Subject: Bench carousel for hand pipettes

Hello,

Our dealers sell to teaching and clinical labs where hand pipettes lie about on crowded benches. We want a rotating bench stand that keeps six of them upright and within reach of one seat. We expect to sell 3,000 a year.

The pipettes hang by their finger hooks. Hooks are up to 20 mm wide, with the throat about 35 mm from the body's axis. Bodies are up to 30 mm thick some 100 mm below the hook, and the longest pipette is 248 mm overall without a tip. The heaviest weighs 195 g. Multichannel heads are up to 119 mm wide and 30 mm deep; users will keep those in alternate places.

The stand must fit within 200 mm across and 350 mm high and weigh no more than 1 kg empty. It must not tip on a 10 degree slope with three neighbouring places filled and the rest empty. Full, it should turn either way without end, with less than 1 N at the edge of the turning part.

People will carry it full in one hand, and snatch it up, so allow three times its full weight. They will also spin and stop it by whatever they carry it with, and nothing may come undone. A pipette dropped into place counts as three times its weight.

Each place must come off without tools for washing, and must also be usable alone, screwed to a wall. Cleaning is with mild detergent or 70% ethanol, in rooms at 5 to 40 °C. Nobody needs to autoclave it.

We aim at a works cost of about 30 euros, with tooling spread over three years. We have sheet-metal and welding shops, mills, lathes, moulding presses and assembly benches. Regular suppliers provide castings, forgings, extrusions, rubber, wire goods, printed parts and finishes.

Regards,
Product manager, laboratory ware

The designer's answer:

**Six hooks round one axis**

Six places make 60 degrees each. I put the rail that takes the finger hook at 40 mm radius, so a body some 36 mm further out hangs at about 76 mm. Neighbouring bodies are then 76 mm apart on centres, which leaves 46 mm between two 30 mm bodies. A multichannel head 30 mm deep reaches in to 61 mm from the axis, measured along its own radius. The body next door reaches 53 mm in that direction, so they pass with 8 mm between them. Two such heads side by side would collide, which is why alternate places matter.

The rail's lip is 262 mm above the bench. A 248 mm pipette ends at least 14 mm up, even if its hook were at its very top, and the base there is 8.4 mm high. Below the rail, a sloping skirt has a 30 mm notch that the body leans into. Gravity holds it there, with no clip.

Now tipping. I expect the stand to weigh 0.8 kg, with its centre of mass about 80 mm up. I take the pipettes' centres on their body axes and, pessimistically, at rail height. Three neighbours together act 51 mm off the axis, so the total sits 0.585 × 50.7 / 1.385 = 21 mm off and about 157 mm up. A 10 degree slope adds 157 × 0.176 = 28 mm, 49 mm in all. Three feet on a 165 mm circle give a tipping line only 41 mm from the axis. A 200 mm base would move it to 46 mm, but even with the extra 0.1 kg of such a base the load reaches 46 mm too, which leaves no margin. Four feet on the 165 mm circle give 58 mm, so there are four.

The base has to be heavy. A moulded one with a 3 mm wall weighs about 100 g even at 200 mm across, and the same sum leaves roughly 1 mm before it tips. Steel in the shape I want would weigh 1.25 kg alone. Stainless sheet 3 mm thick would just meet the mass limit, but it can't sink an M6 countersunk head, 3.7 mm deep, and also locate the column. Aluminium 6061, 180 mm across, 5.5 mm thick at the rim and 7.5 mm inside, weighs 0.43 kg.

**What turns, and on what**

A turntable under the whole stand would put a wide bearing at bench level, among the spills. I prefer a fixed post with the ring turning high on it. Ball bearings would lose their grease to ethanol and coast on. Two flanged plastic bushes, 12 mm bore, run dry, and their friction stops the ring.

The bushes sit about 80 mm apart on centres in a long hub. The journal is 11.9 mm, so one 9 mm bush alone would let the skirt rock 0.1 / 9 × 77 = 0.9 mm. The pair holds that to about 0.1 mm. Ring and full load weigh about 14 N on a thrust washer at 7.5 mm mean radius. At a friction of 0.2 that is 21 N mm, or 0.3 N at the skirt's edge.

A washer on the post's top keeps the hub on, with 0.5 mm of end play. ABS outgrows aluminium by about 0.12 mm over the hub's length for 20 °C of warming; the rest is for moulding tolerance.

One turned piece for post and flared foot would start as 1.5 kg of 55 mm bar. The cost aim rules that out. Instead, a 16 mm post drops into a short 55 mm collar, the collar into a recess in the base, and one M6 screw from below draws all three together.

**Holders that come off by hand, and a handle that doesn't**

A one-piece ring can't give up a single place for washing, and screws need a tool. So there are six equal holders. Each has an eye that drops over a nose on the hub's deck, and two hooks that drop through a slot in the hub's lower plate. A load of 5.7 N, three pipette weights, at 76 mm radius pulls the nose outward with 5.7 × 59 / 88 = 3.8 N. A springy finger between the hooks clicks under the plate, and a 5 mm lift frees the holder.

The catch alone shouldn't be trusted when the stand is carried, so the carrying handle locks the holders too. The flange under it has a sleeve that ends 2.5 mm above the eyes, and no holder can rise its full 5 mm.

How does the handle hold? Full weight is 19 N, so I design for a 60 N pull. A plain snap fit that resists 60 N needs more than that to pull it open. A thread comes undone when someone turns the stand by its handle. I use a bayonet with square pockets: two tabs on the hub, 9 × 3 mm, sit 1.5 mm deep in the flange's sleeve, and a spring holds them there. To release it, push down 2 mm and twist 60 degrees to the left.

The spring is 1.4 mm stainless wire, 20 mm outside, with three working coils. Its rate is 70,000 × 1.4⁴ / (8 × 18.6³ × 3) = 1.74 N/mm. Compressed from 33 to 20.5 mm it gives 22 N, and 25 N when pushed.

Pull and spring together load the tabs with 82 N. At 1.25 mm lever that bends each to 41 × 1.25 / 13.5 = 4 MPa. For torque, six pipettes at one turn a second, stopped in 0.06 s, need 1.17 × 0.076² × 6.28 / 0.06 = 0.7 N m. At 1 N m each tab pushes 35 N on 1.5 × 2.2 mm of pocket side, 11 MPa. ABS yields at about 40 MPa and carries both.

Carrying through the rotor has a price: the 0.5 mm of end play is taken up with a small knock at each lift.

**Moulds for some pieces, bar and plate for the rest**

There are 18,000 holders a year, so they are injection moulded in ABS from one tool. That tool draws radially, with slides for the hook pocket, the skirt's hollow and the hooks. Hub, flange and handle are also ABS mouldings. They need even walls of about 2.5 mm, less in stem and neck, and 0.6 to 1 degree of draft. The hub's tool splits in halves, with cores from both ends.

A die-cast base would need another tool and anodises poorly. I cut discs from plate by laser, turn both sides and mill the foot recesses. Collar and post are turned from bar, and all three are anodised. The spring is coiled from stainless wire. Bushes, washers, screws and rubber feet are bought.

**Putting it together**

Feet go on the base, then collar, post and the M6 screw with a thread-locking patch. The bushes are pressed into the hub. Thrust washer and hub slide onto the journal, followed by retaining washer, lock washer and M5 screw. End play is checked here and any excess shimmed. Six holders click on and the spring drops into the hub's cup. The handle, already screwed to its flange from below, is pushed down and twisted home.

**Against the brief**

- Size: met, 180 mm across and 312 mm high.
- Mass: met, 0.8 kg.
- Hooks, 20 mm: met, about 22 mm between the rail's lugs.
- Bodies, 30 mm: met with no clearance. The notch is slightly less than a half circle with rounded edges, so a fat body rests on the edges and still comes away.
- Longest pipette: met, at least 5 mm above the base.
- Multichannels in alternate places: met, 8 mm to the next body.
- Slope of 10 degrees: met by calculation at rest, 49 mm against 58 mm; to be tested with real pipettes. Not shown for a ring that swings round to the low side: the 9 mm left bear only about 0.5 N of outward pull at rail height. That pull has to be worked out before release, and the hub given a brake or detent if it is larger.
- Turning: met by calculation, 0.3 N, without end stops.
- Snatched lift, 60 N: tabs at 4 MPa. The upper bush's flange shears at 60 / 47 = 1.3 MPa. Pulled at the handle's rim, one tab may take all 82 N, 8 MPa, and the flange's tongue inside the stem bends to 60 × 31.5 / 138 = 14 MPa. These sections meet it by calculation, to be tested; the handle's disc round the stem and the flange's sleeve under its pockets have still to be calculated.
- Spinning by the handle: missed. By calculation it holds 1 N m, but only while nobody presses down. Pressed with 25 N and flicked to the left, the handle can unlock; to be tested. Left half turned, it could let go of a full stand on the way, so before release the flange needs a finger latch that blocks the downward push until it is held open; the model that follows doesn't have it. Still to be worked out are its place on a flange that the holders closely surround, its strength under a leaning hand, and how the hand that pushes and twists can also hold it open.
- Dropped pipette, 5.7 N: even a 10 mm strip of the 2.2 mm rail, taken as flat over 39 mm, sees 7 MPa. Met by calculation.
- Removal without tools: met, but the handle needs one hand and the ring the other.
- Wall use: met. Three 2.2 mm holes, and the back faces lie in one plane. A dropped pipette pulls the upper two screws with at most 5.7 × 63 / 34 = 11 N, little for screws in wood; fixings for other walls are still to be chosen.
- Cleaning and temperature: ABS suits detergent. 70% ethanol can craze it under lasting stress, as round the pressed bushes and at the tabs, so long-term wiping is to be tested on assembled stands, and the plastic changed if it cracks. Strong solvents crack it. 5 to 40 °C is met: warming takes 0.12 mm of the 0.5 mm end play, cooling under 0.02 mm of the journal's 0.1 mm.
- Works cost: not costed. Before release, parts, labour and four moulds spread over 9,000 stands have to be added up against the 30 euros. One mould for all six holders, a base without a casting tool, the two-piece column and bought bushes serve it.

There is no detent. On a marked slope a one-sided ring will swing round to the low side.

design.py (build123d, millimetres) builds the pieces and their assembly, and ends with product, the parts list, where each made piece names the folder of its shop programs. Its other words: bodies: what moves as one, the first standing still; joins: how the copies of a body hold; joints: a tree, each at 0 in the pose drawn; after: joints that move first; holds_by: the pair that keeps a setting, or hand, or load; lifts_off: kept on by its weight, or free to be pulled out; stops: copies that meet at the end of a range; followers: pushed along until they touch; springs: their two ends; order: each copy with the way it comes from, and how far; show: about six seconds of the product at work; comes_out: pulls right out; limbs: a latch, tab or flap that bends as part of its piece; carries: the load of its use; yearly: how many are made in a year; spec: the ratings, loads, sizes and flows of such a product; turn: leaves its place by turning.

FILE: design.py
import math

from build123d import *


PLACES = 6
HEIGHT = 312
WALL = 2.5
DRAFT = 1
LONG_DRAFT = 0.6  # spine, ribs and stem lean by this
PLAY = 0.15  # a side, between mouldings
FIT = 0.1  # a side, where mouldings locate each other
LEAD = 0.8  # chamfer on what enters blind
BREAK = 0.3  # chamfer at seams
EDGE = 0.6  # radius of moulded edges

# Base, in heights above its underside
BASE_Z = 2.5
BASE_D = 180
BASE_RIM = 5.5
BASE_H = 7.5
BASE_EDGE = 1.5
SEAT_DEPTH = 1.5
SCREW_HOLE = 6.6
COUNTERSINK_D = 13.7  # sinks an ISO 10642 M6 head just under the face
FEET = 4
FOOT_CIRCLE, FOOT_ANGLE = 165, 63
FOOT_D, FOOT_H = 12, 3.5
RECESS_D = 12.5

# Collar, in heights above its seat
COLLAR_Z = BASE_Z + BASE_H - SEAT_DEPTH
COLLAR_D = 55
COLLAR_H = 22
COLLAR_CONE = 3.5  # where its cone would meet the neck
COLLAR_FLARE = 11
SEAT_D = COLLAR_D + 0.2

# Post
POST_Z = COLLAR_Z + COLLAR_H
POST_D = 16
BORE = 12  # of collar and bushes
JOURNAL_D = BORE - 0.1  # the bushes still run free when wet and cold
LAND_L, RELIEF_D, RAMP_L = 14, 11.4, 1  # the journal is relieved between its two lands and at its shoulder
UNDERCUT_L = 0.4  # lets the thrust washer lie flat
SPIGOT_D, SPIGOT_L = BORE - 0.04, 12
SOCKET_L = SPIGOT_L + 1
END_PLAY = 0.5  # outlasts the hub's tolerance and its growth at 40 C
BASE_THREAD, BASE_THREAD_L, BASE_SCREW_L = 6, 17, 30
TOP_THREAD, TOP_THREAD_L, TOP_SCREW_L = 5, 14, 12
TAP_DRILL, DRILL_PAST = {6: 5, 5: 4.2}, 4
CENTRE_OVER = 1  # a 60 degree centre, this much wider than the thread

# Bought parts
BUSH_OD, BUSH_L, BUSH_FLANGE, BUSH_T = 14, 9, 20, 1  # ISO 3547 flanged bush
SHIM_D, SHIM_T = 18, 1  # DIN 988
WASHER_D, WASHER_T = 15, 1  # ISO 7093
TOP_LOCK_D, TOP_LOCK_T = 9.2, 1.2  # DIN 127 B M5
BASE_HEAD_D = 13.44  # ISO 10642 M6
HANDLE_SCREW_D, HANDLE_SCREW_L = 3.5, 13

# Holder, facing +x, in heights above the rotor's underside
ROTOR_Z = 154.5
HOLDER_H = 112.5
SEAM = 0.6
PAD_R, PAD_Z, PAD_D = 60, 5, 5  # a low pad on each flank keeps the seams even
BLEND = 2
SPINE_R = 19.8  # inside, at the top
RIB_R, RIB_T, RIB_KNEE, RIB_BEND = 32.5, 2.8, 26, 6
SKIRT_R, SKIRT_RIM = 77, 3.5
FLOOR_Z, FLOOR_SLOPE, FLOOR_BLEND = 14.5, 7, 5
BROW_R, BROW_SLOPE, BROW_BLEND = 65.5, 20, 25  # where the floor rolls over into the skirt's edge
NOTCH_D, NOTCH_X, NOTCH_LEAD = 30, 76.2, 2.5  # takes a pipette body of 30
CHEEK_FOOT, CHEEK_TOP = 99, 115.5
CHEEK_SHOULDER, CHEEK_TIP = (46.5, 115), (49.5, 106.5)
RAIL_X, RAIL_Z, RAIL_SLOPE = 40, 108, 26
RAIL_SCOOP, RAIL_BOW, RAIL_T = 30, 32, 2.2
DRAIN_W, DRAIN_T = 14, 3  # a slot through the rail's lowest line
LUG_Y, LUG_T = 12, 1.8
LUG_OUTLINE = [(28.8, 104.3), (29.2, 110.5), (34.2, 113.7), (36.8, 109.5), (36.8, 108.2)]
HOLE_D, HOLE_PITCH, HOLE_Z, LOW_HOLE_Z = 2.2, 9.5, 91, 59
BACK_X = 13.2  # eye, boss and catch end here and sit flat on a wall
EYE_H = 5
STROKE = 5  # lifted so far, the hooks are out of their eyelet and the eye slips outward over the nose's chamfered tip
NOSE_X, NOSE_T, NOSE_W, NOSE_H = 17.2, 3, 4, STROKE + PLAY
HOOK_X, HOOK_T, HOOK_W, HOOK_Z = 14, 3, 12, 5.5  # two stiff hooks, this wide over both
CATCH_T, CATCH_W, CATCH_Z = 2.2, 5, 15  # a springy finger between them
BEAD_Z, BEAD_LAND, BEAD_LEAD = 1.5, 0.3, 35  # its bead leads in at this angle and holds at 45 degrees

# Hub
HUB_D = 19
SEAT_STEP = 0.2
PLATE_Z, PLATE_T = 2.3, 1.9  # the plate with the eyelets, and its rim
GUIDE_Z, GUIDE_T = 11, 1.6  # a ring that stops the hooks right over their eyelets
DECK_Z = HOLE_Z - EYE_H / 2
DECK_CONE = 1
DECK_FALL = 0.07  # follows the draft of the eyes
CUP_D = 26
CUP_BORE = BUSH_FLANGE + 0.8

# Bayonet: a spring holds two tabs of the hub in square pockets of the flange; pushed down, the handle turns left and comes off
TAB_ANGLE, TAB_R, TAB_W, TAB_H, TAB_Z = 90, 15.3, 9, 3, 102.5
POCKET_DEPTH, PUSH, TWIST = 1.5, 2, 60
CUP_TOP = HOLDER_H - WALL - PUSH  # the pushed flange lands on it
SPRING_D, SPRING_WIRE, SPRING_COILS, SPRING_FREE = 20, 1.4, 3, 33  # 22 N as fitted, 25 N pushed
SPRING_Z = ROTOR_Z + DECK_Z + BUSH_T
SPRING_L = ROTOR_Z + HOLDER_H - WALL - SPRING_Z

# Top flange and handle
SLEEVE_Z = DECK_Z + EYE_H + PUSH + 0.5  # the flange's sleeve ends here and shuts the eyes in
FLANGE_Z = ROTOR_Z + SLEEVE_Z
FLANGE_H = HOLDER_H - SLEEVE_Z
FLANGE_D, FLANGE_CROWN = 38.8, 0.3
DISC_T, SLEEVE_T, NECK_T, STEM_T = 3, 2.1, 1.8, 1.5
STEM_D = 16
STEM_BORE = STEM_D - 2 * STEM_T
STEM_Z = 280
NECK_FILLET = 3.5
BOSS_D, BOSS_Z, PILOT_D = 7, 16, 2.9  # the handle's screw boss, above the stem's end
KEYS, KEY_T, KEY_H = 4, 1.2, 4  # the boss's ribs key into the flange's tongue
HANDLE_D, HANDLE_RIM, HANDLE_EDGE = 63, 8, 1
DISH_D, DISH_DEPTH, DISH_BLEND = 56, 1.5, 10
HANDLE_RIB = 1.4

SHOULDER = ROTOR_Z - BUSH_T - SHIM_T - POST_Z
POST_L = ROTOR_Z + DECK_Z + BUSH_T + END_PLAY - POST_Z
UP = (Align.CENTER, Align.CENTER, Align.MIN)
DOWN = (Align.CENTER, Align.CENTER, Align.MAX)


def tan(degrees):
    return math.tan(math.radians(degrees))


def corners(sketch, *points):
    return [sketch.vertices().sort_by_distance(point)[0] for point in points]


def spine_r(z):
    """The inside radius of the ring of holders."""
    return SPINE_R + (HOLDER_H - z) * tan(LONG_DRAFT)


def cup_r(z):
    """The outside radius of the hub's cup."""
    return CUP_D / 2 - (z - DECK_Z) * tan(LONG_DRAFT)


def floor_z(r):
    """The height of the skirt between its ribs."""
    return FLOOR_Z - (r - SPINE_R) * tan(FLOOR_SLOPE)


def flanks(inset, lean=0):
    """The two planes that bound a holder's sector, facing outward."""
    ways = [Vector(0, side, 0).rotate(Axis.Z, side * 180 / PLACES) for side in (1, -1)]
    return [Plane(-inset * way, z_dir=way - Vector(0, 0, tan(lean))) for way in ways]


def sector(profile, inset, lean=0):
    """A profile in r and z, revolved from flank to flank."""
    with BuildPart() as segment:
        revolve((Plane.XZ * profile).rotate(Axis.Z, -45).faces(), Axis.Z, 90)
        for flank in flanks(inset, lean):
            split(bisect_by=flank, keep=Keep.BOTTOM)
    return segment.part


def make_base():
    r, seat = BASE_D / 2, SEAT_D / 2
    with BuildPart() as base:
        with BuildSketch(Plane.XZ) as section:
            Polygon((0, 0), (r, 0), (r, BASE_RIM), (seat, BASE_H), (seat, BASE_H - SEAT_DEPTH), (0, BASE_H - SEAT_DEPTH), align=None)
            fillet(corners(section, (r, BASE_RIM)), BASE_EDGE)
            chamfer(corners(section, (r, 0)), 2 * BREAK)
            chamfer(corners(section, (seat, BASE_H)), BREAK)
        revolve(axis=Axis.Z)
        with Locations(Plane.XY.reverse()):
            CounterSinkHole(SCREW_HOLE / 2, COUNTERSINK_D / 2, counter_sink_angle=90)
        with PolarLocations(FOOT_CIRCLE / 2, FEET, FOOT_ANGLE):
            Cylinder(RECESS_D / 2, FOOT_H - BASE_Z, align=UP, mode=Mode.SUBTRACT)
    return base.part


def make_collar():
    r, neck = COLLAR_D / 2, POST_D / 2
    with BuildPart() as collar:
        with BuildSketch(Plane.XZ) as section:
            Polygon((0, 0), (r, 0), (r, SEAT_DEPTH), (neck, COLLAR_CONE), (neck, COLLAR_H), (0, COLLAR_H), align=None)
            fillet(corners(section, (neck, COLLAR_CONE)), COLLAR_FLARE)
            chamfer(corners(section, (r, 0), (r, SEAT_DEPTH), (neck, COLLAR_H)), BREAK)
        revolve(axis=Axis.Z)
        with Locations((0, 0, COLLAR_H)):
            CounterBoreHole(SCREW_HOLE / 2, BORE / 2, SOCKET_L)
            CounterSinkHole(BORE / 2, BORE / 2 + BREAK, 1, 90)
    return collar.part


def journal_outline():
    """Radius and height from the post's top down to its shoulder: land, relief, land, undercut."""
    land, relief = JOURNAL_D / 2, RELIEF_D / 2
    upper, lower, undercut = POST_L - LAND_L, SHOULDER + LAND_L, SHOULDER + UNDERCUT_L
    return [(land, POST_L), (land, upper), (relief, upper - RAMP_L), (relief, lower + RAMP_L), (land, lower), (land, undercut + BREAK), (relief, undercut), (relief, SHOULDER)]


def make_post():
    r, spigot = POST_D / 2, SPIGOT_D / 2
    with BuildPart() as post:
        with BuildSketch(Plane.XZ) as section:
            Polygon((0, -SPIGOT_L), (spigot, -SPIGOT_L), (spigot, 0), (r, 0), (r, SHOULDER), *reversed(journal_outline()), (0, POST_L), align=None)
            chamfer(corners(section, (r, 0), (r, SHOULDER)), BREAK)
            chamfer(corners(section, (spigot, -SPIGOT_L), (JOURNAL_D / 2, POST_L)), 2 * BREAK)
        revolve(axis=Axis.Z)
        for end, thread, length in ((Plane.XY.reverse().offset(SPIGOT_L), BASE_THREAD, BASE_THREAD_L), (Plane.XY.offset(POST_L), TOP_THREAD, TOP_THREAD_L)):
            with Locations(end):
                Cylinder(thread / 2, length, align=DOWN, mode=Mode.SUBTRACT)
                CounterSinkHole(TAP_DRILL[thread] / 2, (thread + CENTRE_OVER) / 2, length + DRILL_PAST, 60)
    return post.part


def holder_blank():
    """The holder's outside: cheeks, ribs and notched skirt."""
    with BuildSketch() as side:
        Polygon((spine_r(0), 0), (SKIRT_R, 0), (SKIRT_R, SKIRT_RIM), (RIB_R, RIB_KNEE), (RIB_R, CHEEK_FOOT), CHEEK_TIP, CHEEK_SHOULDER,
                (RIB_R, CHEEK_TOP), (SPINE_R, HOLDER_H), align=None)
        fillet(corners(side, (RIB_R, RIB_KNEE), (RIB_R, CHEEK_TOP)), RIB_BEND)
        fillet(corners(side, (RIB_R, CHEEK_FOOT), CHEEK_TIP, CHEEK_SHOULDER), BLEND)
    with BuildPart() as blank:
        add(sector(side.sketch, SEAM / 2))
        with Locations((NOTCH_X, 0)):
            Cylinder(NOTCH_D / 2, RIB_KNEE, align=UP, mode=Mode.SUBTRACT)
        fillet([e for e in blank.edges().filter_by(Axis.Z) if e.center().X > NOTCH_X - 1 and abs(e.center().Y) > 1], NOTCH_LEAD)
    return blank.part


def holder_channel():
    """The room between the ribs, in front of the spine and above the skirt."""
    top, out = CHEEK_TOP + 5, SKIRT_R + 5
    root = spine_r(FLOOR_Z) + WALL
    foot, brow = (root, floor_z(root)), (BROW_R, floor_z(BROW_R))
    with BuildSketch() as side:
        Polygon(foot, brow, (out, brow[1] - (out - BROW_R) * tan(BROW_SLOPE)), (out, top), (spine_r(top) + WALL, top), align=None)
        fillet(corners(side, foot), FLOOR_BLEND)
        fillet(corners(side, brow), BROW_BLEND)
    with BuildPart() as channel:
        add(sector(side.sketch, SEAM / 2 + RIB_T, LONG_DRAFT))
        fillet([e for e in channel.edges() if e.center().Z < top - 1 and abs(e.center().Y) > 5 and math.hypot(e.center().X, e.center().Y) < out - 1], BLEND)
    return channel.part


def holder_hollow():
    """The room under the skirt."""
    root, rim = spine_r(0) + WALL, SKIRT_R - WALL
    brow = (BROW_R - 1, floor_z(BROW_R - 1) - WALL)
    with BuildSketch() as side:
        Polygon((root, 0), (rim, 0), (rim - 0.1, SKIRT_RIM - 1.5), brow, (root + 0.3, floor_z(root) - WALL), align=None)
    with BuildPart() as hollow:
        add(sector(side.sketch, SEAM / 2 + WALL, -DRAFT))
        with Locations((NOTCH_X, 0)):
            Cone(NOTCH_D / 2 + WALL, NOTCH_D / 2 + WALL + FLOOR_Z * tan(DRAFT), FLOOR_Z, align=UP, mode=Mode.SUBTRACT)
        fillet(hollow.edges().filter_by_position(Axis.Z, 0.1, FLOOR_Z), EDGE)
    return hollow.part


def scoop(radius):
    """A cylinder on the rail's sloping axis."""
    lip = Plane((RAIL_X, 0, RAIL_Z), x_dir=(0, 1, 0), z_dir=(1, 0, tan(RAIL_SLOPE)))
    return Solid.make_cylinder(radius, 2 * RAIL_X, Plane(lip.location * Pos(0, RAIL_SCOOP, -RAIL_X)))


def holder_rail():
    """The scoop that the finger hook hangs on, with its two lugs."""
    with BuildPart() as lug:
        with BuildSketch(Plane.XZ):
            Polygon(*LUG_OUTLINE, align=None)
        extrude(amount=LUG_T / 2, both=True)
        draft(lug.faces().filter_by(Axis.Y), Plane.XY.offset(RAIL_Z), 2 * DRAFT)
        fillet(lug.edges().filter_by_position(Axis.Z, RAIL_Z - 1, CHEEK_TOP), EDGE)
    with BuildPart() as rail:
        with Locations((RAIL_X - RAIL_BOW, 0, CHEEK_FOOT - 10)):
            Cylinder(RAIL_BOW, 40, align=UP)
        add(scoop(RAIL_SCOOP + RAIL_T), mode=Mode.INTERSECT)
        add(scoop(RAIL_SCOOP), mode=Mode.SUBTRACT)
        for flank in flanks(SEAM / 2 + RIB_T / 3):
            split(bisect_by=flank, keep=Keep.BOTTOM)
        Cylinder(SPINE_R + WALL / 2, CHEEK_TOP, align=UP, mode=Mode.SUBTRACT)
        fillet([e for e in rail.edges() if e.bounding_box().max.X > RAIL_X - 0.5], RAIL_T / 3)
        with GridLocations(0, 2 * LUG_Y, 1, 2):
            add(lug.part)
        fillet(rail.edges(Select.NEW), EDGE)
    return rail.part


def drain():
    """The slot between rail and spine."""
    low = HOLE_Z + EYE_H / 2
    with BuildPart() as slot:
        with BuildSketch(Plane.XY.offset(low)):
            with Locations((SPINE_R, 0)):
                RectangleRounded(2 * (WALL + DRAIN_T), DRAIN_W, BLEND)
        extrude(amount=RAIL_Z - low, taper=-DRAFT)
    return slot.part


def eye_slot():
    """The way of the hub's nose through the eye."""
    with BuildPart() as slot:
        with BuildSketch(Plane.XY.offset(DECK_Z - 1)):
            with Locations((NOSE_X, 0)):
                RectangleRounded(NOSE_T + 2 * FIT, NOSE_W + 2 * FIT, 1)
        extrude(amount=CHEEK_TOP - DECK_Z + 5, taper=-LONG_DRAFT)
    return slot.part


def wall_holes():
    """Three holes for wall screws, drafted toward the back."""
    depth = SPINE_R + 2 * WALL - BACK_X
    with BuildPart() as holes:
        with Locations(Plane.YZ.offset(BACK_X)), Locations((-HOLE_PITCH / 2, HOLE_Z), (HOLE_PITCH / 2, HOLE_Z), (0, LOW_HOLE_Z)):
            Cone(HOLE_D / 2 + depth * tan(LONG_DRAFT), HOLE_D / 2, depth, align=UP)
    return holes.part


def holder_hooks():
    """Two hooks that drop into an eyelet of the hub, and between them the catch that clicks under it."""
    front, crest = HOOK_X + CATCH_T, BEAD_Z + BEAD_LAND
    sides = [side * (HOOK_W - WALL) / 2 for side in (1, -1)]
    with BuildPart() as leg:
        Box(HOOK_T, WALL, HOOK_Z, align=UP)
        draft(leg.faces().filter_by(Axis.Z, reverse=True), Plane.XY.offset(HOOK_Z), -LONG_DRAFT)
        chamfer(leg.edges().group_by(Axis.Z)[0], LEAD)
    with BuildPart() as hooks:
        with BuildSketch(Plane.XZ) as catch:
            Polygon((BACK_X + BEAD_Z * tan(BEAD_LEAD), 0), (front - CATCH_Z * tan(LONG_DRAFT), 0), (front, CATCH_Z), (front + BLEND, CATCH_Z), (HOOK_X, CATCH_Z + 1),
                    (HOOK_X, crest + HOOK_X - BACK_X), (BACK_X, crest), (BACK_X, BEAD_Z), align=None)
            fillet(corners(catch, (front, CATCH_Z)), 1)
        extrude(amount=CATCH_W / 2, both=True)
        draft(hooks.faces().filter_by(Axis.Y), Plane.XY.offset(CATCH_Z + 1), -LONG_DRAFT)
        with Locations(*[(HOOK_X + HOOK_T / 2, y) for y in sides]):
            add(leg.part)
        with BuildSketch(Plane.YZ.offset(HOOK_X)):
            with Locations(*[(y, HOOK_Z + WALL / 2) for y in sides]):
                Rectangle(WALL, WALL)
            with Locations((0, CATCH_Z + WALL / 2)):
                Rectangle(CATCH_W, WALL)
        extrude(amount=spine_r(0) + WALL / 4 - HOOK_X, taper=-DRAFT)
    return hooks.part


def make_holder():
    back, reach, channel = Plane.YZ.offset(BACK_X), SPINE_R + WALL / 2 - BACK_X, holder_channel()
    with BuildPart() as holder:
        add(holder_blank())
        add(channel, mode=Mode.SUBTRACT)
        fillet(holder.edges().filter_by_position(Axis.Z, 0.1, HEIGHT), EDGE)
        add(holder_hollow(), mode=Mode.SUBTRACT)
        add(holder_rail())
        fillet(holder.edges(Select.NEW), EDGE)
        add(drain() & channel, mode=Mode.SUBTRACT)
        with BuildSketch(back):  # eye and boss
            with Locations((0, HOLE_Z)):
                SlotCenterToCenter(HOLE_PITCH, EYE_H)
        extrude(amount=reach - 0.5, taper=-LONG_DRAFT)
        with BuildSketch(back):
            with Locations((0, LOW_HOLE_Z)):
                Circle(EYE_H / 2)
        extrude(amount=reach, taper=-DRAFT)
        add(eye_slot(), mode=Mode.SUBTRACT)
        add(holder_hooks())
        for side, flank in zip((1, -1), flanks(SEAM / 2)):
            with Locations(Plane(flank.origin + Vector(PAD_R, 0, PAD_Z).rotate(Axis.Z, side * 180 / PLACES), z_dir=flank.z_dir)):
                Cone(PAD_D / 2, PAD_D / 4, SEAM / 2 - FIT, align=UP)
        add(wall_holes(), mode=Mode.SUBTRACT)
    return holder.part


def eyelets():
    """The six slots in the hub's lower plate."""
    with BuildPart() as slots:
        with BuildSketch(Plane.XY.offset(HOOK_Z)):
            with PolarLocations(HOOK_X + HOOK_T / 2, PLACES):
                RectangleRounded(HOOK_T + 2 * FIT, HOOK_W + 2 * FIT, 0.3)
        extrude(amount=-HOOK_Z, taper=-LONG_DRAFT)
    return slots.part


def hub_bore():
    """Two bush seats, and the drafted bore between them."""
    seat, depth, middle = BUSH_OD / 2, BUSH_L, DECK_Z / 2
    clear = seat - SEAT_STEP
    waist = clear - (middle - depth) * tan(LONG_DRAFT)
    with BuildPart() as bore:
        with BuildSketch(Plane.XZ):
            Polygon((0, 0), (seat + BREAK, 0), (seat, BREAK), (seat, depth), (clear, depth), (waist, middle), (0, middle), align=None)
        revolve(axis=Axis.Z)
        mirror(about=Plane.XY.offset(middle))
    return bore.part


def make_hub():
    """A bobbin: eyelets and a guide ring below, noses on its deck, and a cup for the spring with the bayonet's two tabs."""
    tube, plate, guide, deck = HUB_D / 2, spine_r(0) - 2 * PLAY, HOOK_X - FIT, spine_r(DECK_Z) - 2 * PLAY
    low, high, ring = PLATE_Z + PLATE_T + DECK_CONE, DECK_Z - WALL - DECK_CONE, GUIDE_T / 2
    cup_root, rim = (CUP_BORE / 2, DECK_Z), (cup_r(CUP_TOP), CUP_TOP)
    ring_roots = [(tube, GUIDE_Z - ring - BREAK), (tube, GUIDE_Z + ring + BREAK)]
    with BuildPart() as nose:
        Box(NOSE_T, NOSE_W, NOSE_H, align=UP)
        draft(nose.faces().filter_by(Axis.Z, reverse=True), Plane.XY, LONG_DRAFT)
        fillet(nose.edges().filter_by_position(Axis.Z, 1, NOSE_H - 1), 1)
        chamfer(nose.edges().group_by(Axis.Z)[-1], LEAD)
    with BuildPart() as tabs:
        with BuildSketch(Plane.XZ) as tab:
            Polygon((CUP_D / 2 - 1, TAB_Z), (TAB_R, TAB_Z), (TAB_R, TAB_Z + TAB_H), (CUP_D / 2 - 1, TAB_Z + TAB_H), align=None)
            chamfer(corners(tab, (TAB_R, TAB_Z + TAB_H)), LEAD)
        revolve(axis=Axis.Z)
        Box(2 * CUP_D, TAB_W, CUP_TOP, rotation=(0, 0, TAB_ANGLE), align=UP, mode=Mode.INTERSECT)
    with BuildPart() as hub:
        with BuildSketch(Plane.XZ) as section:
            Polygon((0, 0), (tube - PLATE_Z * tan(DRAFT), 0), (tube, PLATE_Z), (plate, PLATE_Z), (plate, low - DECK_CONE), (tube, low),
                    ring_roots[0], (guide, GUIDE_Z - ring), (guide, GUIDE_Z + ring), ring_roots[1],
                    (tube, high), (deck, high + DECK_CONE), (deck, DECK_Z - DECK_FALL), (CUP_D / 2, DECK_Z), rim,
                    (cup_root[0] + (CUP_TOP - DECK_Z) * tan(LONG_DRAFT), CUP_TOP), cup_root, (0, DECK_Z), align=None)
            fillet(corners(section, (tube, PLATE_Z), (tube, low), *ring_roots, (tube, high)), 1)
            fillet(corners(section, cup_root, (guide, GUIDE_Z - ring), (guide, GUIDE_Z + ring)), EDGE / 2)
            chamfer(corners(section, rim), LEAD)
        revolve(axis=Axis.Z)
        add(hub_bore(), mode=Mode.SUBTRACT)
        add(eyelets(), mode=Mode.SUBTRACT)
        add(tabs.part)
        with Locations((0, 0, DECK_Z - DECK_FALL)), PolarLocations(NOSE_X, PLACES):
            add(nose.part)
    return hub.part


def bayonet_window():
    """Through the flange's sleeve: a tab's pocket, and its way over the tooth to the entry groove."""
    side, floor = TAB_W / 2 + PLAY, TAB_Z - SLEEVE_Z
    reach = Vector(TAB_R, -TAB_W / 2).rotate(Axis.Z, TWIST).Y + 0.5  # just past the groove's nearer corner
    tooth, ceiling = floor + POCKET_DEPTH, floor + TAB_H + PUSH + 0.5
    with BuildPart() as window:
        with BuildSketch(Plane.YZ.offset(CUP_D / 4)):
            Polygon((side, floor), (side, ceiling), (-reach, ceiling), (-reach, tooth), (-side, tooth), (-side, floor), align=None)
        extrude(amount=CUP_D)
        draft(window.faces().filter_by(Axis.X, reverse=True), Plane.YZ.offset(CUP_D / 2), -LONG_DRAFT)
    return window.part.rotate(Axis.Z, TAB_ANGLE)


def make_top_flange():
    """Its sleeve locks on the hub's tabs and shuts the six eyes in; its slotted tongue is screwed into the handle."""
    r, neck, tongue, bore = FLANGE_D / 2, STEM_D / 2, STEM_BORE / 2 - FIT / 2, cup_r(SLEEVE_Z) + FIT
    under, joint = FLANGE_H - WALL, STEM_Z - FLANGE_Z
    seat, lean, groove = joint + BOSS_Z, under * tan(LONG_DRAFT), (2 * (TAB_R + 2 * PLAY), TAB_W + 4 * PLAY)
    top, crown = seat + KEY_H, tongue - (BOSS_Z + KEY_H) * tan(LONG_DRAFT)
    foot = (neck + (joint - FLANGE_H) * tan(LONG_DRAFT), FLANGE_H + FLANGE_CROWN)
    root, mouth, step = (bore + SLEEVE_T + lean, under), (neck - NECK_T + 0.2, under), (neck - NECK_T, joint - WALL)
    with BuildPart() as walls:  # round the entry grooves
        with BuildSketch():
            RectangleRounded(groove[0] + 2 * SLEEVE_T, groove[1] + 2 * SLEEVE_T, 3, rotation=TAB_ANGLE - TWIST)
        extrude(amount=under, taper=-LONG_DRAFT)
        Hole(bore + SLEEVE_T / 2)
    with BuildPart() as flange:
        with BuildSketch(Plane.XZ) as section:
            Polygon((bore, 0), (bore + SLEEVE_T, 0), root, (r, under), (r, FLANGE_H), foot, (neck, joint), (tongue, joint), (crown, top),
                    (crown - STEM_T, top), (crown - STEM_T - 0.1, seat), (0, seat), (0, seat - WALL), (crown - STEM_T, seat - WALL),
                    (tongue - STEM_T, joint - 1), step, mouth, (bore - lean, under), align=None)
            fillet(corners(section, foot), NECK_FILLET)
            fillet(corners(section, mouth), BLEND)
            fillet(corners(section, (r, FLANGE_H), root, step, (bore - lean, under)), EDGE)
            chamfer(corners(section, (neck, joint), (bore, 0), (crown, top)), BREAK)
        revolve(axis=Axis.Z)
        add(walls.part)
        with BuildSketch():  # the tabs' entry grooves
            RectangleRounded(*groove, EDGE, rotation=TAB_ANGLE - TWIST)
        extrude(amount=under, taper=LONG_DRAFT, mode=Mode.SUBTRACT)
        with PolarLocations(0, 2):
            add(bayonet_window(), mode=Mode.SUBTRACT)
        with BuildSketch(Plane.XY.offset(seat)):  # slots for the handle's keys
            with PolarLocations(crown - STEM_T / 2, KEYS):
                Rectangle(2 * STEM_T, KEY_T + FIT)
        extrude(amount=KEY_H, taper=-LONG_DRAFT, mode=Mode.SUBTRACT)
        with Locations((0, 0, seat)):
            Hole(HANDLE_SCREW_D / 2 + PLAY, WALL)
    return flange.part


def make_handle():
    r, stem, bore, dish = HANDLE_D / 2, STEM_D / 2, STEM_BORE / 2, DISH_D / 2
    top = HEIGHT - STEM_Z
    low, lean, ceiling = top - HANDLE_RIM, HANDLE_RIM * tan(DRAFT), top - DISH_DEPTH - DISC_T
    flare, boss = ceiling * tan(LONG_DRAFT), ceiling - BOSS_Z
    inside = [(bore - flare, ceiling), (stem + flare, ceiling), (r - WALL - lean, top - DISC_T)]
    with BuildPart() as handle:
        with BuildSketch(Plane.XZ) as section:
            with BuildLine():
                outline = Polyline((0, top - DISH_DEPTH), (0, ceiling), inside[0], (bore, 0), (stem, 0), *inside[1:], (r - WALL, low), (r, low),
                                   (r - lean, top), (dish, top))
                TangentArc(outline @ 0, outline @ 1, tangent=(1, 0))
            make_face()
            fillet(corners(section, (r - lean, top)), HANDLE_EDGE)
            fillet(corners(section, (dish, top)), DISH_BLEND)
            fillet(corners(section, (r, low), (r - WALL, low), *inside), EDGE)
            chamfer(corners(section, (stem, 0)), BREAK)
        revolve(axis=Axis.Z)
        with BuildSketch(Plane.XY.offset(top - WALL)):  # ribs under the disc
            with PolarLocations((stem + r) / 2 - 1, PLACES):
                Rectangle(r - stem, HANDLE_RIB)
        extrude(amount=WALL + 1 - HANDLE_RIM, taper=DRAFT)
        with BuildSketch(Plane.XY.offset(BOSS_Z)):  # keys and screw boss in the stem
            with PolarLocations((BOSS_D + STEM_BORE) / 4, KEYS):
                Rectangle((STEM_BORE - BOSS_D) / 2 + 1, KEY_T)
        extrude(amount=boss, taper=-LONG_DRAFT)
        with Locations((0, 0, BOSS_Z)):
            Cone(BOSS_D / 2, BOSS_D / 2 + boss * tan(LONG_DRAFT), boss, align=UP)
            Cone(PILOT_D / 2, PILOT_D / 2 - boss * tan(LONG_DRAFT), boss, align=UP, mode=Mode.SUBTRACT)
            Cone(HANDLE_SCREW_D / 2 + PLAY, PILOT_D / 2 - PLAY, 1, align=UP, mode=Mode.SUBTRACT)
    return handle.part


def make_bush():
    with BuildPart() as bush:
        Cylinder(BUSH_OD / 2, BUSH_L - BUSH_T, align=DOWN)
        chamfer(bush.edges().sort_by(Axis.Z)[0], 0.5)
        Cylinder(BUSH_FLANGE / 2, BUSH_T, align=UP)
        Hole(BORE / 2)
    return bush.part


def make_washer(bore, outside, thickness):
    """A plain ring; also the lock washer, without its split."""
    with BuildPart() as washer:
        Cylinder(outside / 2, thickness, align=UP)
        Hole(bore / 2)
    return washer.part


def make_screw(d, length, head_d, head_h, key):
    """An ISO 7380 button head screw."""
    with BuildPart() as screw:
        with BuildSketch(Plane.XZ):
            with BuildLine():
                outline = Polyline((0.65 * key, head_h), (0, head_h), (0, -length), (d / 2 - 0.6, -length), (d / 2, 0.6 - length), (d / 2, 0),
                                   (head_d / 2, 0), (head_d / 2, 0.4))
                RadiusArc(outline @ 0, outline @ 1, d)
            make_face()
        revolve(axis=Axis.Z)
        with BuildSketch(Plane.XY.offset(head_h)):
            RegularPolygon(key / 2, 6, major_radius=False)
        extrude(amount=-0.6 * head_h, mode=Mode.SUBTRACT)
    return screw.part


def make_base_screw():
    """An ISO 10642 countersunk screw."""
    r, head = BASE_THREAD / 2, BASE_HEAD_D / 2
    with BuildPart() as screw:
        with BuildSketch(Plane.XZ):
            Polygon((0, 0), (0, -BASE_SCREW_L), (r - 0.6, -BASE_SCREW_L), (r, 0.6 - BASE_SCREW_L), (r, r - head), (head, 0), align=None)
        revolve(axis=Axis.Z)
        with BuildSketch():
            RegularPolygon(2, 6, major_radius=False)
        extrude(amount=-2.5, mode=Mode.SUBTRACT)
    return screw.part


def make_handle_screw():
    """A pan head screw for plastics, without its cross recess."""
    r = HANDLE_SCREW_D / 2
    with BuildPart() as screw:
        with BuildSketch(Plane.XZ):
            Polygon((0, -HANDLE_SCREW_L), (0.35, -HANDLE_SCREW_L), (r, 2.8 - HANDLE_SCREW_L), (r, 0), (3.3, 0), (3.3, 1.7), (2.25, 2.9), (0, 2.9), align=None)
        revolve(axis=Axis.Z)
    return screw.part


def make_spring():
    return make_washer(SPRING_D - 2 * SPRING_WIRE, SPRING_D, SPRING_L)


def make_foot():
    with BuildPart() as foot:
        Cone(FOOT_D / 2 - 0.8, FOOT_D / 2, FOOT_H, align=DOWN)
        fillet(foot.edges().sort_by(Axis.Z)[0], 1.1)
    return foot.part


if __name__ == "__main__":
    holder, bush, foot = make_holder(), make_bush(), make_foot()
    head_z, post_top = BASE_Z + (COUNTERSINK_D - BASE_HEAD_D) / 2, POST_Z + POST_L
    assembly = Compound(children=[
        Pos(0, 0, BASE_Z) * make_base(),  # Base-1
        *[Pos(0, 0, FOOT_H) * place * foot for place in PolarLocations(FOOT_CIRCLE / 2, FEET, FOOT_ANGLE)],  # Foot
        Pos(0, 0, COLLAR_Z) * make_collar(),  # Collar-1
        Pos(0, 0, POST_Z) * make_post(),  # Post-1
        Pos(0, 0, head_z) * Rot(180, 0, 0) * make_base_screw(),  # Base screw-1
        Pos(0, 0, POST_Z + SHOULDER) * make_washer(BORE, SHIM_D, SHIM_T),  # Thrust washer-1
        Pos(0, 0, ROTOR_Z) * make_hub(),  # Hub-1
        Pos(0, 0, ROTOR_Z) * Rot(180, 0, 0) * bush,  # Bush-1
        Pos(0, 0, ROTOR_Z + DECK_Z) * bush,  # Bush-2
        Pos(0, 0, post_top) * make_washer(5.3, WASHER_D, WASHER_T),  # Retaining washer-1
        Pos(0, 0, post_top + WASHER_T) * make_washer(5.1, TOP_LOCK_D, TOP_LOCK_T),  # Top lock washer-1
        Pos(0, 0, post_top + WASHER_T + TOP_LOCK_T) * make_screw(TOP_THREAD, TOP_SCREW_L, 9.5, 2.75, 3),  # Retaining screw-1
        *[Pos(0, 0, ROTOR_Z) * place * holder for place in PolarLocations(0, PLACES)],  # Holder
        Pos(0, 0, SPRING_Z) * make_spring(),  # Spring-1
        Pos(0, 0, FLANGE_Z) * make_top_flange(),  # Top flange-1
        Pos(0, 0, STEM_Z) * make_handle(),  # Handle-1
        Pos(0, 0, STEM_Z + BOSS_Z - WALL) * Rot(180, 0, 0) * make_handle_screw(),  # Handle screw-1
    ])

HOLDERS = [f"Holder-{k + 1}" for k in range(PLACES)]
FOOT_COPIES = [f"Foot-{k + 1}" for k in range(FEET)]
OUTWARD = [Vector(1, 0, 0).rotate(Axis.Z, k * 360 / PLACES) for k in range(PLACES)]
LIFTED = SPRING_FREE - SPRING_L  # the spring raises the unlocked handle so far, off the hub's cup
HANGER = list(OUTWARD[-1] * (RAIL_X - 1) + (0, 0, ROTOR_Z + RAIL_Z))
SKIRT_EDGE = list(OUTWARD[-1].rotate(Axis.Z, -20) * SKIRT_R + (0, 0, ROTOR_Z + SKIRT_RIM / 2))
HANDLE_GRIP = [HANDLE_D / 2, 0, HEIGHT - HANDLE_RIM / 2]
HANDLE_TOP = [0, 0, HEIGHT - DISH_DEPTH]
HOLDER_GRIP = list(OUTWARD[-1] * RAIL_X + (0, 0, ROTOR_Z + RAIL_Z - 1))
PIPETTE_N = 1.9  # a 12-channel pipette of 195 g

product = {
    "name": "Six-place pipette carousel",
    "yearly": 3000,
    "pieces": {
        "Base": {"folder": "base", "material": "aluminium 6061-T6", "finish": "anodised aluminium"},
        "Collar": {"folder": "collar", "material": "aluminium 6061-T6", "finish": "anodised aluminium"},
        "Post": {"folder": "post", "material": "aluminium 6061-T6", "finish": "anodised aluminium"},
        "Hub": {"folder": "hub", "material": "ABS", "finish": "white plastic"},
        "Holder": {"folder": "holder", "material": "ABS", "finish": "white plastic"},
        "Top flange": {"folder": "top_flange", "material": "ABS", "finish": "white plastic"},
        "Handle": {"folder": "handle", "material": "ABS", "finish": "white plastic"},
        "Spring": {"folder": "spring", "material": "stainless steel 304", "finish": "stainless steel"},
        "Handle screw": {"bought": f"TAPPING {HANDLE_SCREW_D}x{HANDLE_SCREW_L}", "finish": "stainless steel"},
        "Bush": {"bought": "flanged plain bush 12 x 14 x 9, flange 20, plastic", "material": "filled pa6 with solid lubricant", "finish": "dark grey plastic", "grams": 0.77},
        "Thrust washer": {"bought": "shim ring 12 x 18 x 1, stainless, DIN 988", "material": "stainless steel 304", "finish": "stainless steel", "grams": 1.11},
        "Retaining washer": {"bought": "large washer ISO7093 M5, 15 x 1, stainless", "material": "stainless steel 304", "finish": "stainless steel", "grams": 1.21},
        "Top lock washer": {"bought": "spring lock washer M5, DIN 127 B, 5.1 x 9.2 x 1.2", "material": "stainless steel 304", "finish": "stainless steel", "grams": 0.36},
        "Retaining screw": {"bought": f"ISO7380 M{TOP_THREAD}x{TOP_SCREW_L}", "finish": "stainless steel"},
        "Base screw": {"bought": f"ISO10642 M{BASE_THREAD}x{BASE_SCREW_L}", "finish": "stainless steel"},  # with a thread-locking patch
        "Foot": {"bought": "self-adhesive rubber foot 12 x 3.5, 2 kg", "material": "polyurethane", "finish": "black rubber", "grams": 0.39},
    },
    "bodies": {
        "stand": ["Base-1", "Collar-1", "Post-1"],
        "rotor": ["Hub-1", "Bush-1", "Bush-2"],
        "spring": ["Spring-1"],
        "handle": ["Top flange-1", "Handle-1", "Handle screw-1"],
        **{f"holder {k + 1}": [copy] for k, copy in enumerate(HOLDERS)},
    },
    "joins": [
        *[[copy, "Base-1", "glue"] for copy in FOOT_COPIES],
        # The bushes are sold oversize for an H7 seat; they are drawn at its size
        ["Bush-1", "Hub-1", "press"],
        ["Bush-2", "Hub-1", "press"],
    ],
    "joints": [
        {"name": "turn", "type": "hinge", "on": "stand", "moves": "rotor", "at": [0, 0, ROTOR_Z], "axis": [0, 0, 1]},
        # The bayonet: the handle twists only when pushed down, and rises only when twisted. The spring is taken to turn with it
        {"name": "twist", "type": "hinge", "on": "rotor", "moves": "spring", "at": [0, 0, FLANGE_Z], "axis": [0, 0, 1], "range": [0, TWIST],
         "after": {"push": -PUSH}, "holds_by": ["Top flange-1", "Hub-1"]},
        {"name": "push", "type": "slide", "on": "spring", "moves": "handle", "at": [0, 0, FLANGE_Z], "axis": [0, 0, 1], "range": [-PUSH, LIFTED],
         "after": {"twist": TWIST}, "comes_out": True},
        # A holder lifts off its nose and out of its eyelet; the hand then draws it outward, which has no joint
        *[{"name": f"unhook {k + 1}", "type": "slide", "on": "rotor", "moves": f"holder {k + 1}", "at": list(way * NOSE_X + (0, 0, ROTOR_Z + DECK_Z)),
           "axis": [0, 0, 1], "range": [0, STROKE], "after": {"twist": TWIST, "push": LIFTED}, "lifts_off": True, "holds_by": [HOLDERS[k], "Hub-1"]} for k, way in enumerate(OUTWARD)],
    ],
    "stops": [
        *[{"joint": "twist", "at": end, "between": ["Top flange-1", "Hub-1"]} for end in (0, TWIST)],
        {"joint": "push", "at": -PUSH, "between": ["Top flange-1", "Hub-1"]},
        *[{"joint": f"unhook {k + 1}", "at": 0, "between": [copy, "Hub-1"]} for k, copy in enumerate(HOLDERS)],
    ],
    "limbs": [{"name": f"catch {k + 1}", "of": HOLDERS[k], "box": [[BACK_X - 1, -CATCH_W / 2 - 0.5, -1], [NOSE_X + 1, CATCH_W / 2 + 0.5, CATCH_Z - BREAK]],
               "at": list(way * (HOOK_X + CATCH_T / 2) + (0, 0, ROTOR_Z + CATCH_Z - BREAK)), "axis": list(way.cross(Vector(0, 0, 1))), "range": [0, 3.2]} for k, way in enumerate(OUTWARD)],
    "followers": [{"joint": f"catch {k + 1}", "between": [f"catch {k + 1}", "Hub-1"], "toward": -1} for k in range(PLACES)],
    "springs": [{"copy": "Spring-1", "from": ["rotor", [0, 0, SPRING_Z]], "to": ["handle", [0, 0, SPRING_Z + SPRING_L]]}],
    "order": [
        {"put": ["Base-1"]},
        {"put": FOOT_COPIES, "from": [0, 0, -1], "travel": 10},
        {"put": ["Collar-1"], "from": [0, 0, 1], "travel": 10},
        {"put": ["Post-1"], "from": [0, 0, 1], "travel": 20},
        {"put": ["Base screw-1"], "from": [0, 0, -1], "travel": 35},
        {"put": ["Thrust washer-1"], "from": [0, 0, 1], "travel": 100},
        {"group": "hub", "steps": [{"put": ["Hub-1"]}, {"put": ["Bush-1"], "from": [0, 0, -1], "travel": 15}, {"put": ["Bush-2"], "from": [0, 0, 1], "travel": 30}]},
        {"put": ["@hub"], "from": [0, 0, 1], "travel": 100},
        {"put": ["Retaining washer-1"], "from": [0, 0, 1], "travel": 20},
        {"put": ["Top lock washer-1"], "from": [0, 0, 1], "travel": 20},
        {"put": ["Retaining screw-1"], "from": [0, 0, 1], "travel": 30},
        *[{"put": [copy], "path": [[0, 0, STROKE + 0.5], list(way * 40)]} for copy, way in zip(HOLDERS, OUTWARD)],
        {"put": ["Spring-1"], "from": [0, 0, 1], "travel": 30},
        {"group": "knob", "steps": [{"put": ["Top flange-1"]}, {"put": ["Handle-1"], "from": [0, 0, 1], "travel": 25},
                                    {"put": ["Handle screw-1"], "from": [0, 0, -1], "travel": 65}]},
        # Pushed down against the spring as it is turned home
        {"put": ["@knob"], "from": [0, 0, 1], "travel": 30, "turn": {"at": [0, 0, FLANGE_Z], "axis": [0, 0, 1], "angle": TWIST}},
    ],
    "show": [
        {"move": {"turn": 60}, "seconds": 1},
        {"move": {"turn": 120}, "seconds": 1},
        {"move": {"turn": 360}, "seconds": 2.5},
        {"move": {"turn": 300}, "seconds": 1},
    ],
    "carries": [{"on": HOLDERS, "newtons": PLACES * PIPETTE_N}],
    "spec": {
        "size": [BASE_D, BASE_D, HEIGHT],
        "grams": 800,
        "mates": [],  # finger hooks and pipette bodies follow no standard
        "wetted": [],
        "meets": ["water", "ethanol"],
        "range_c": [5, 40],
        "loads": [
            {"on": "Holder-6", "newtons": 3 * PIPETTE_N, "way": [0, 0, -1], "at": HANGER},
            {"on": "Handle-1", "newtons": 60, "way": [0, 0, 1]},
            {"joint": "twist", "newton_metres": 1},  # on the locked bayonet: six pipettes are flicked round or stopped by the handle
        ],
        "acts": [
            {"act": "hang a pipette on the rail", "mate": "pipette", "from": 12, "to": 0, "at": HANGER, "hold": "Base-1", "by": ["the pipette's weight"],
             "curve": [[12, -PIPETTE_N], [0.5, -PIPETTE_N], [0, 0]], "source": "worked"},
            {"act": "turn to the next place", "joint": "turn", "from": 0, "to": 360 / PLACES, "grip": "Holder-6", "at": SKIRT_EDGE, "hold": "Base-1",
             "by": [["Bush-1", "Thrust washer-1"], ["Bush-1", "Post-1"], ["Bush-2", "Post-1"]], "curve": [[0, 0], [1, 0.06], [4, 0.04], [60, 0.04]], "source": "worked"},
            {"act": "turn by the handle", "joint": "turn", "from": 0, "to": 360 / PLACES, "grip": "Handle-1", "at": HANDLE_GRIP, "hold": "Base-1",
             "by": [["Bush-1", "Thrust washer-1"]], "curve": [[0, 0], [1, 4.5], [4, 3], [60, 3]], "source": "worked"},
            {"act": "take a pipette off the rail", "mate": "pipette", "from": 0, "to": 12, "at": HANGER, "hold": "Base-1", "by": ["the pipette's weight"],
             "curve": [[0, 0], [0.5, PIPETTE_N], [12, PIPETTE_N]], "source": "worked"},
            {"act": "lift", "mate": "bench", "from": 0, "to": 50, "grip": "Handle-1", "at": HANDLE_GRIP, "by": [["Bush-2", "Retaining washer-1"], "weight"],
             "curve": [[0, 0], [0.1, 2], [END_PLAY, 2], [END_PLAY + 0.3, 7.5], [50, 7.5]], "source": "worked"},
            {"act": "push the handle down to unlock it", "joint": "push", "from": 0, "to": -PUSH, "grip": "Handle-1", "at": HANDLE_TOP, "hold": "Base-1",
             "by": ["Spring-1"], "curve": [[0, 0], [-0.1, 21.7], [-PUSH, 25]], "source": "worked"},
            {"act": "twist the pushed handle left", "joint": "twist", "from": 0, "to": TWIST, "grip": "Handle-1", "at": HANDLE_GRIP, "hold": "Holder-4",
             "by": [["Top flange-1", "Hub-1"], ["Spring-1", "Bush-2"]], "curve": [[0, 0], [1, 80], [4, 60], [TWIST, 60]], "source": "worked"},
            {"act": "let the handle rise and take it off", "joint": "push", "from": -PUSH, "to": LIFTED, "grip": "Handle-1", "at": HANDLE_GRIP, "hold": "Base-1",
             "by": ["Spring-1"], "curve": [[-PUSH, -25], [LIFTED, 0.3]], "source": "worked"},
            {"act": "unhook a holder for washing", "joint": "unhook 6", "from": 0, "to": STROKE, "grip": "Holder-6", "at": HOLDER_GRIP, "hold": "Holder-3",
             "by": ["catch 6", ["Holder-6", "Hub-1"]], "curve": [[0, 0], [0.5, 9.7], [0.7, 3], [3, 3], [3.4, 0.5], [4.3, 0.25], [STROKE, 0.25]], "source": "worked"},
            {"act": "slide a holder down until it catches", "joint": "unhook 6", "from": STROKE, "to": 0, "grip": "Holder-6", "at": HOLDER_GRIP, "hold": "Base-1",
             "by": ["catch 6", ["Holder-6", "Hub-1"]], "curve": [[STROKE, -0.25], [4.3, -0.25], [3.3, 6.6], [3, 2.5], [0.7, 2.5], [0.5, -0.8], [0, 0]], "source": "worked"},
            {"act": "push the handle onto the hub", "joint": "push", "from": LIFTED, "to": -PUSH, "grip": "Handle-1", "at": HANDLE_TOP, "hold": "Base-1",
             "by": ["Spring-1"], "curve": [[LIFTED, 0], [-PUSH, 25]], "source": "worked"},
            {"act": "twist the handle right to lock it", "joint": "twist", "from": TWIST, "to": 0, "grip": "Handle-1", "at": HANDLE_GRIP, "hold": "Holder-4",
             "by": [["Top flange-1", "Hub-1"], ["Spring-1", "Bush-2"]], "curve": [[TWIST, 0], [TWIST - 1, 80], [TWIST - 4, 60], [0, 60]], "source": "worked"},
        ],
    },
}
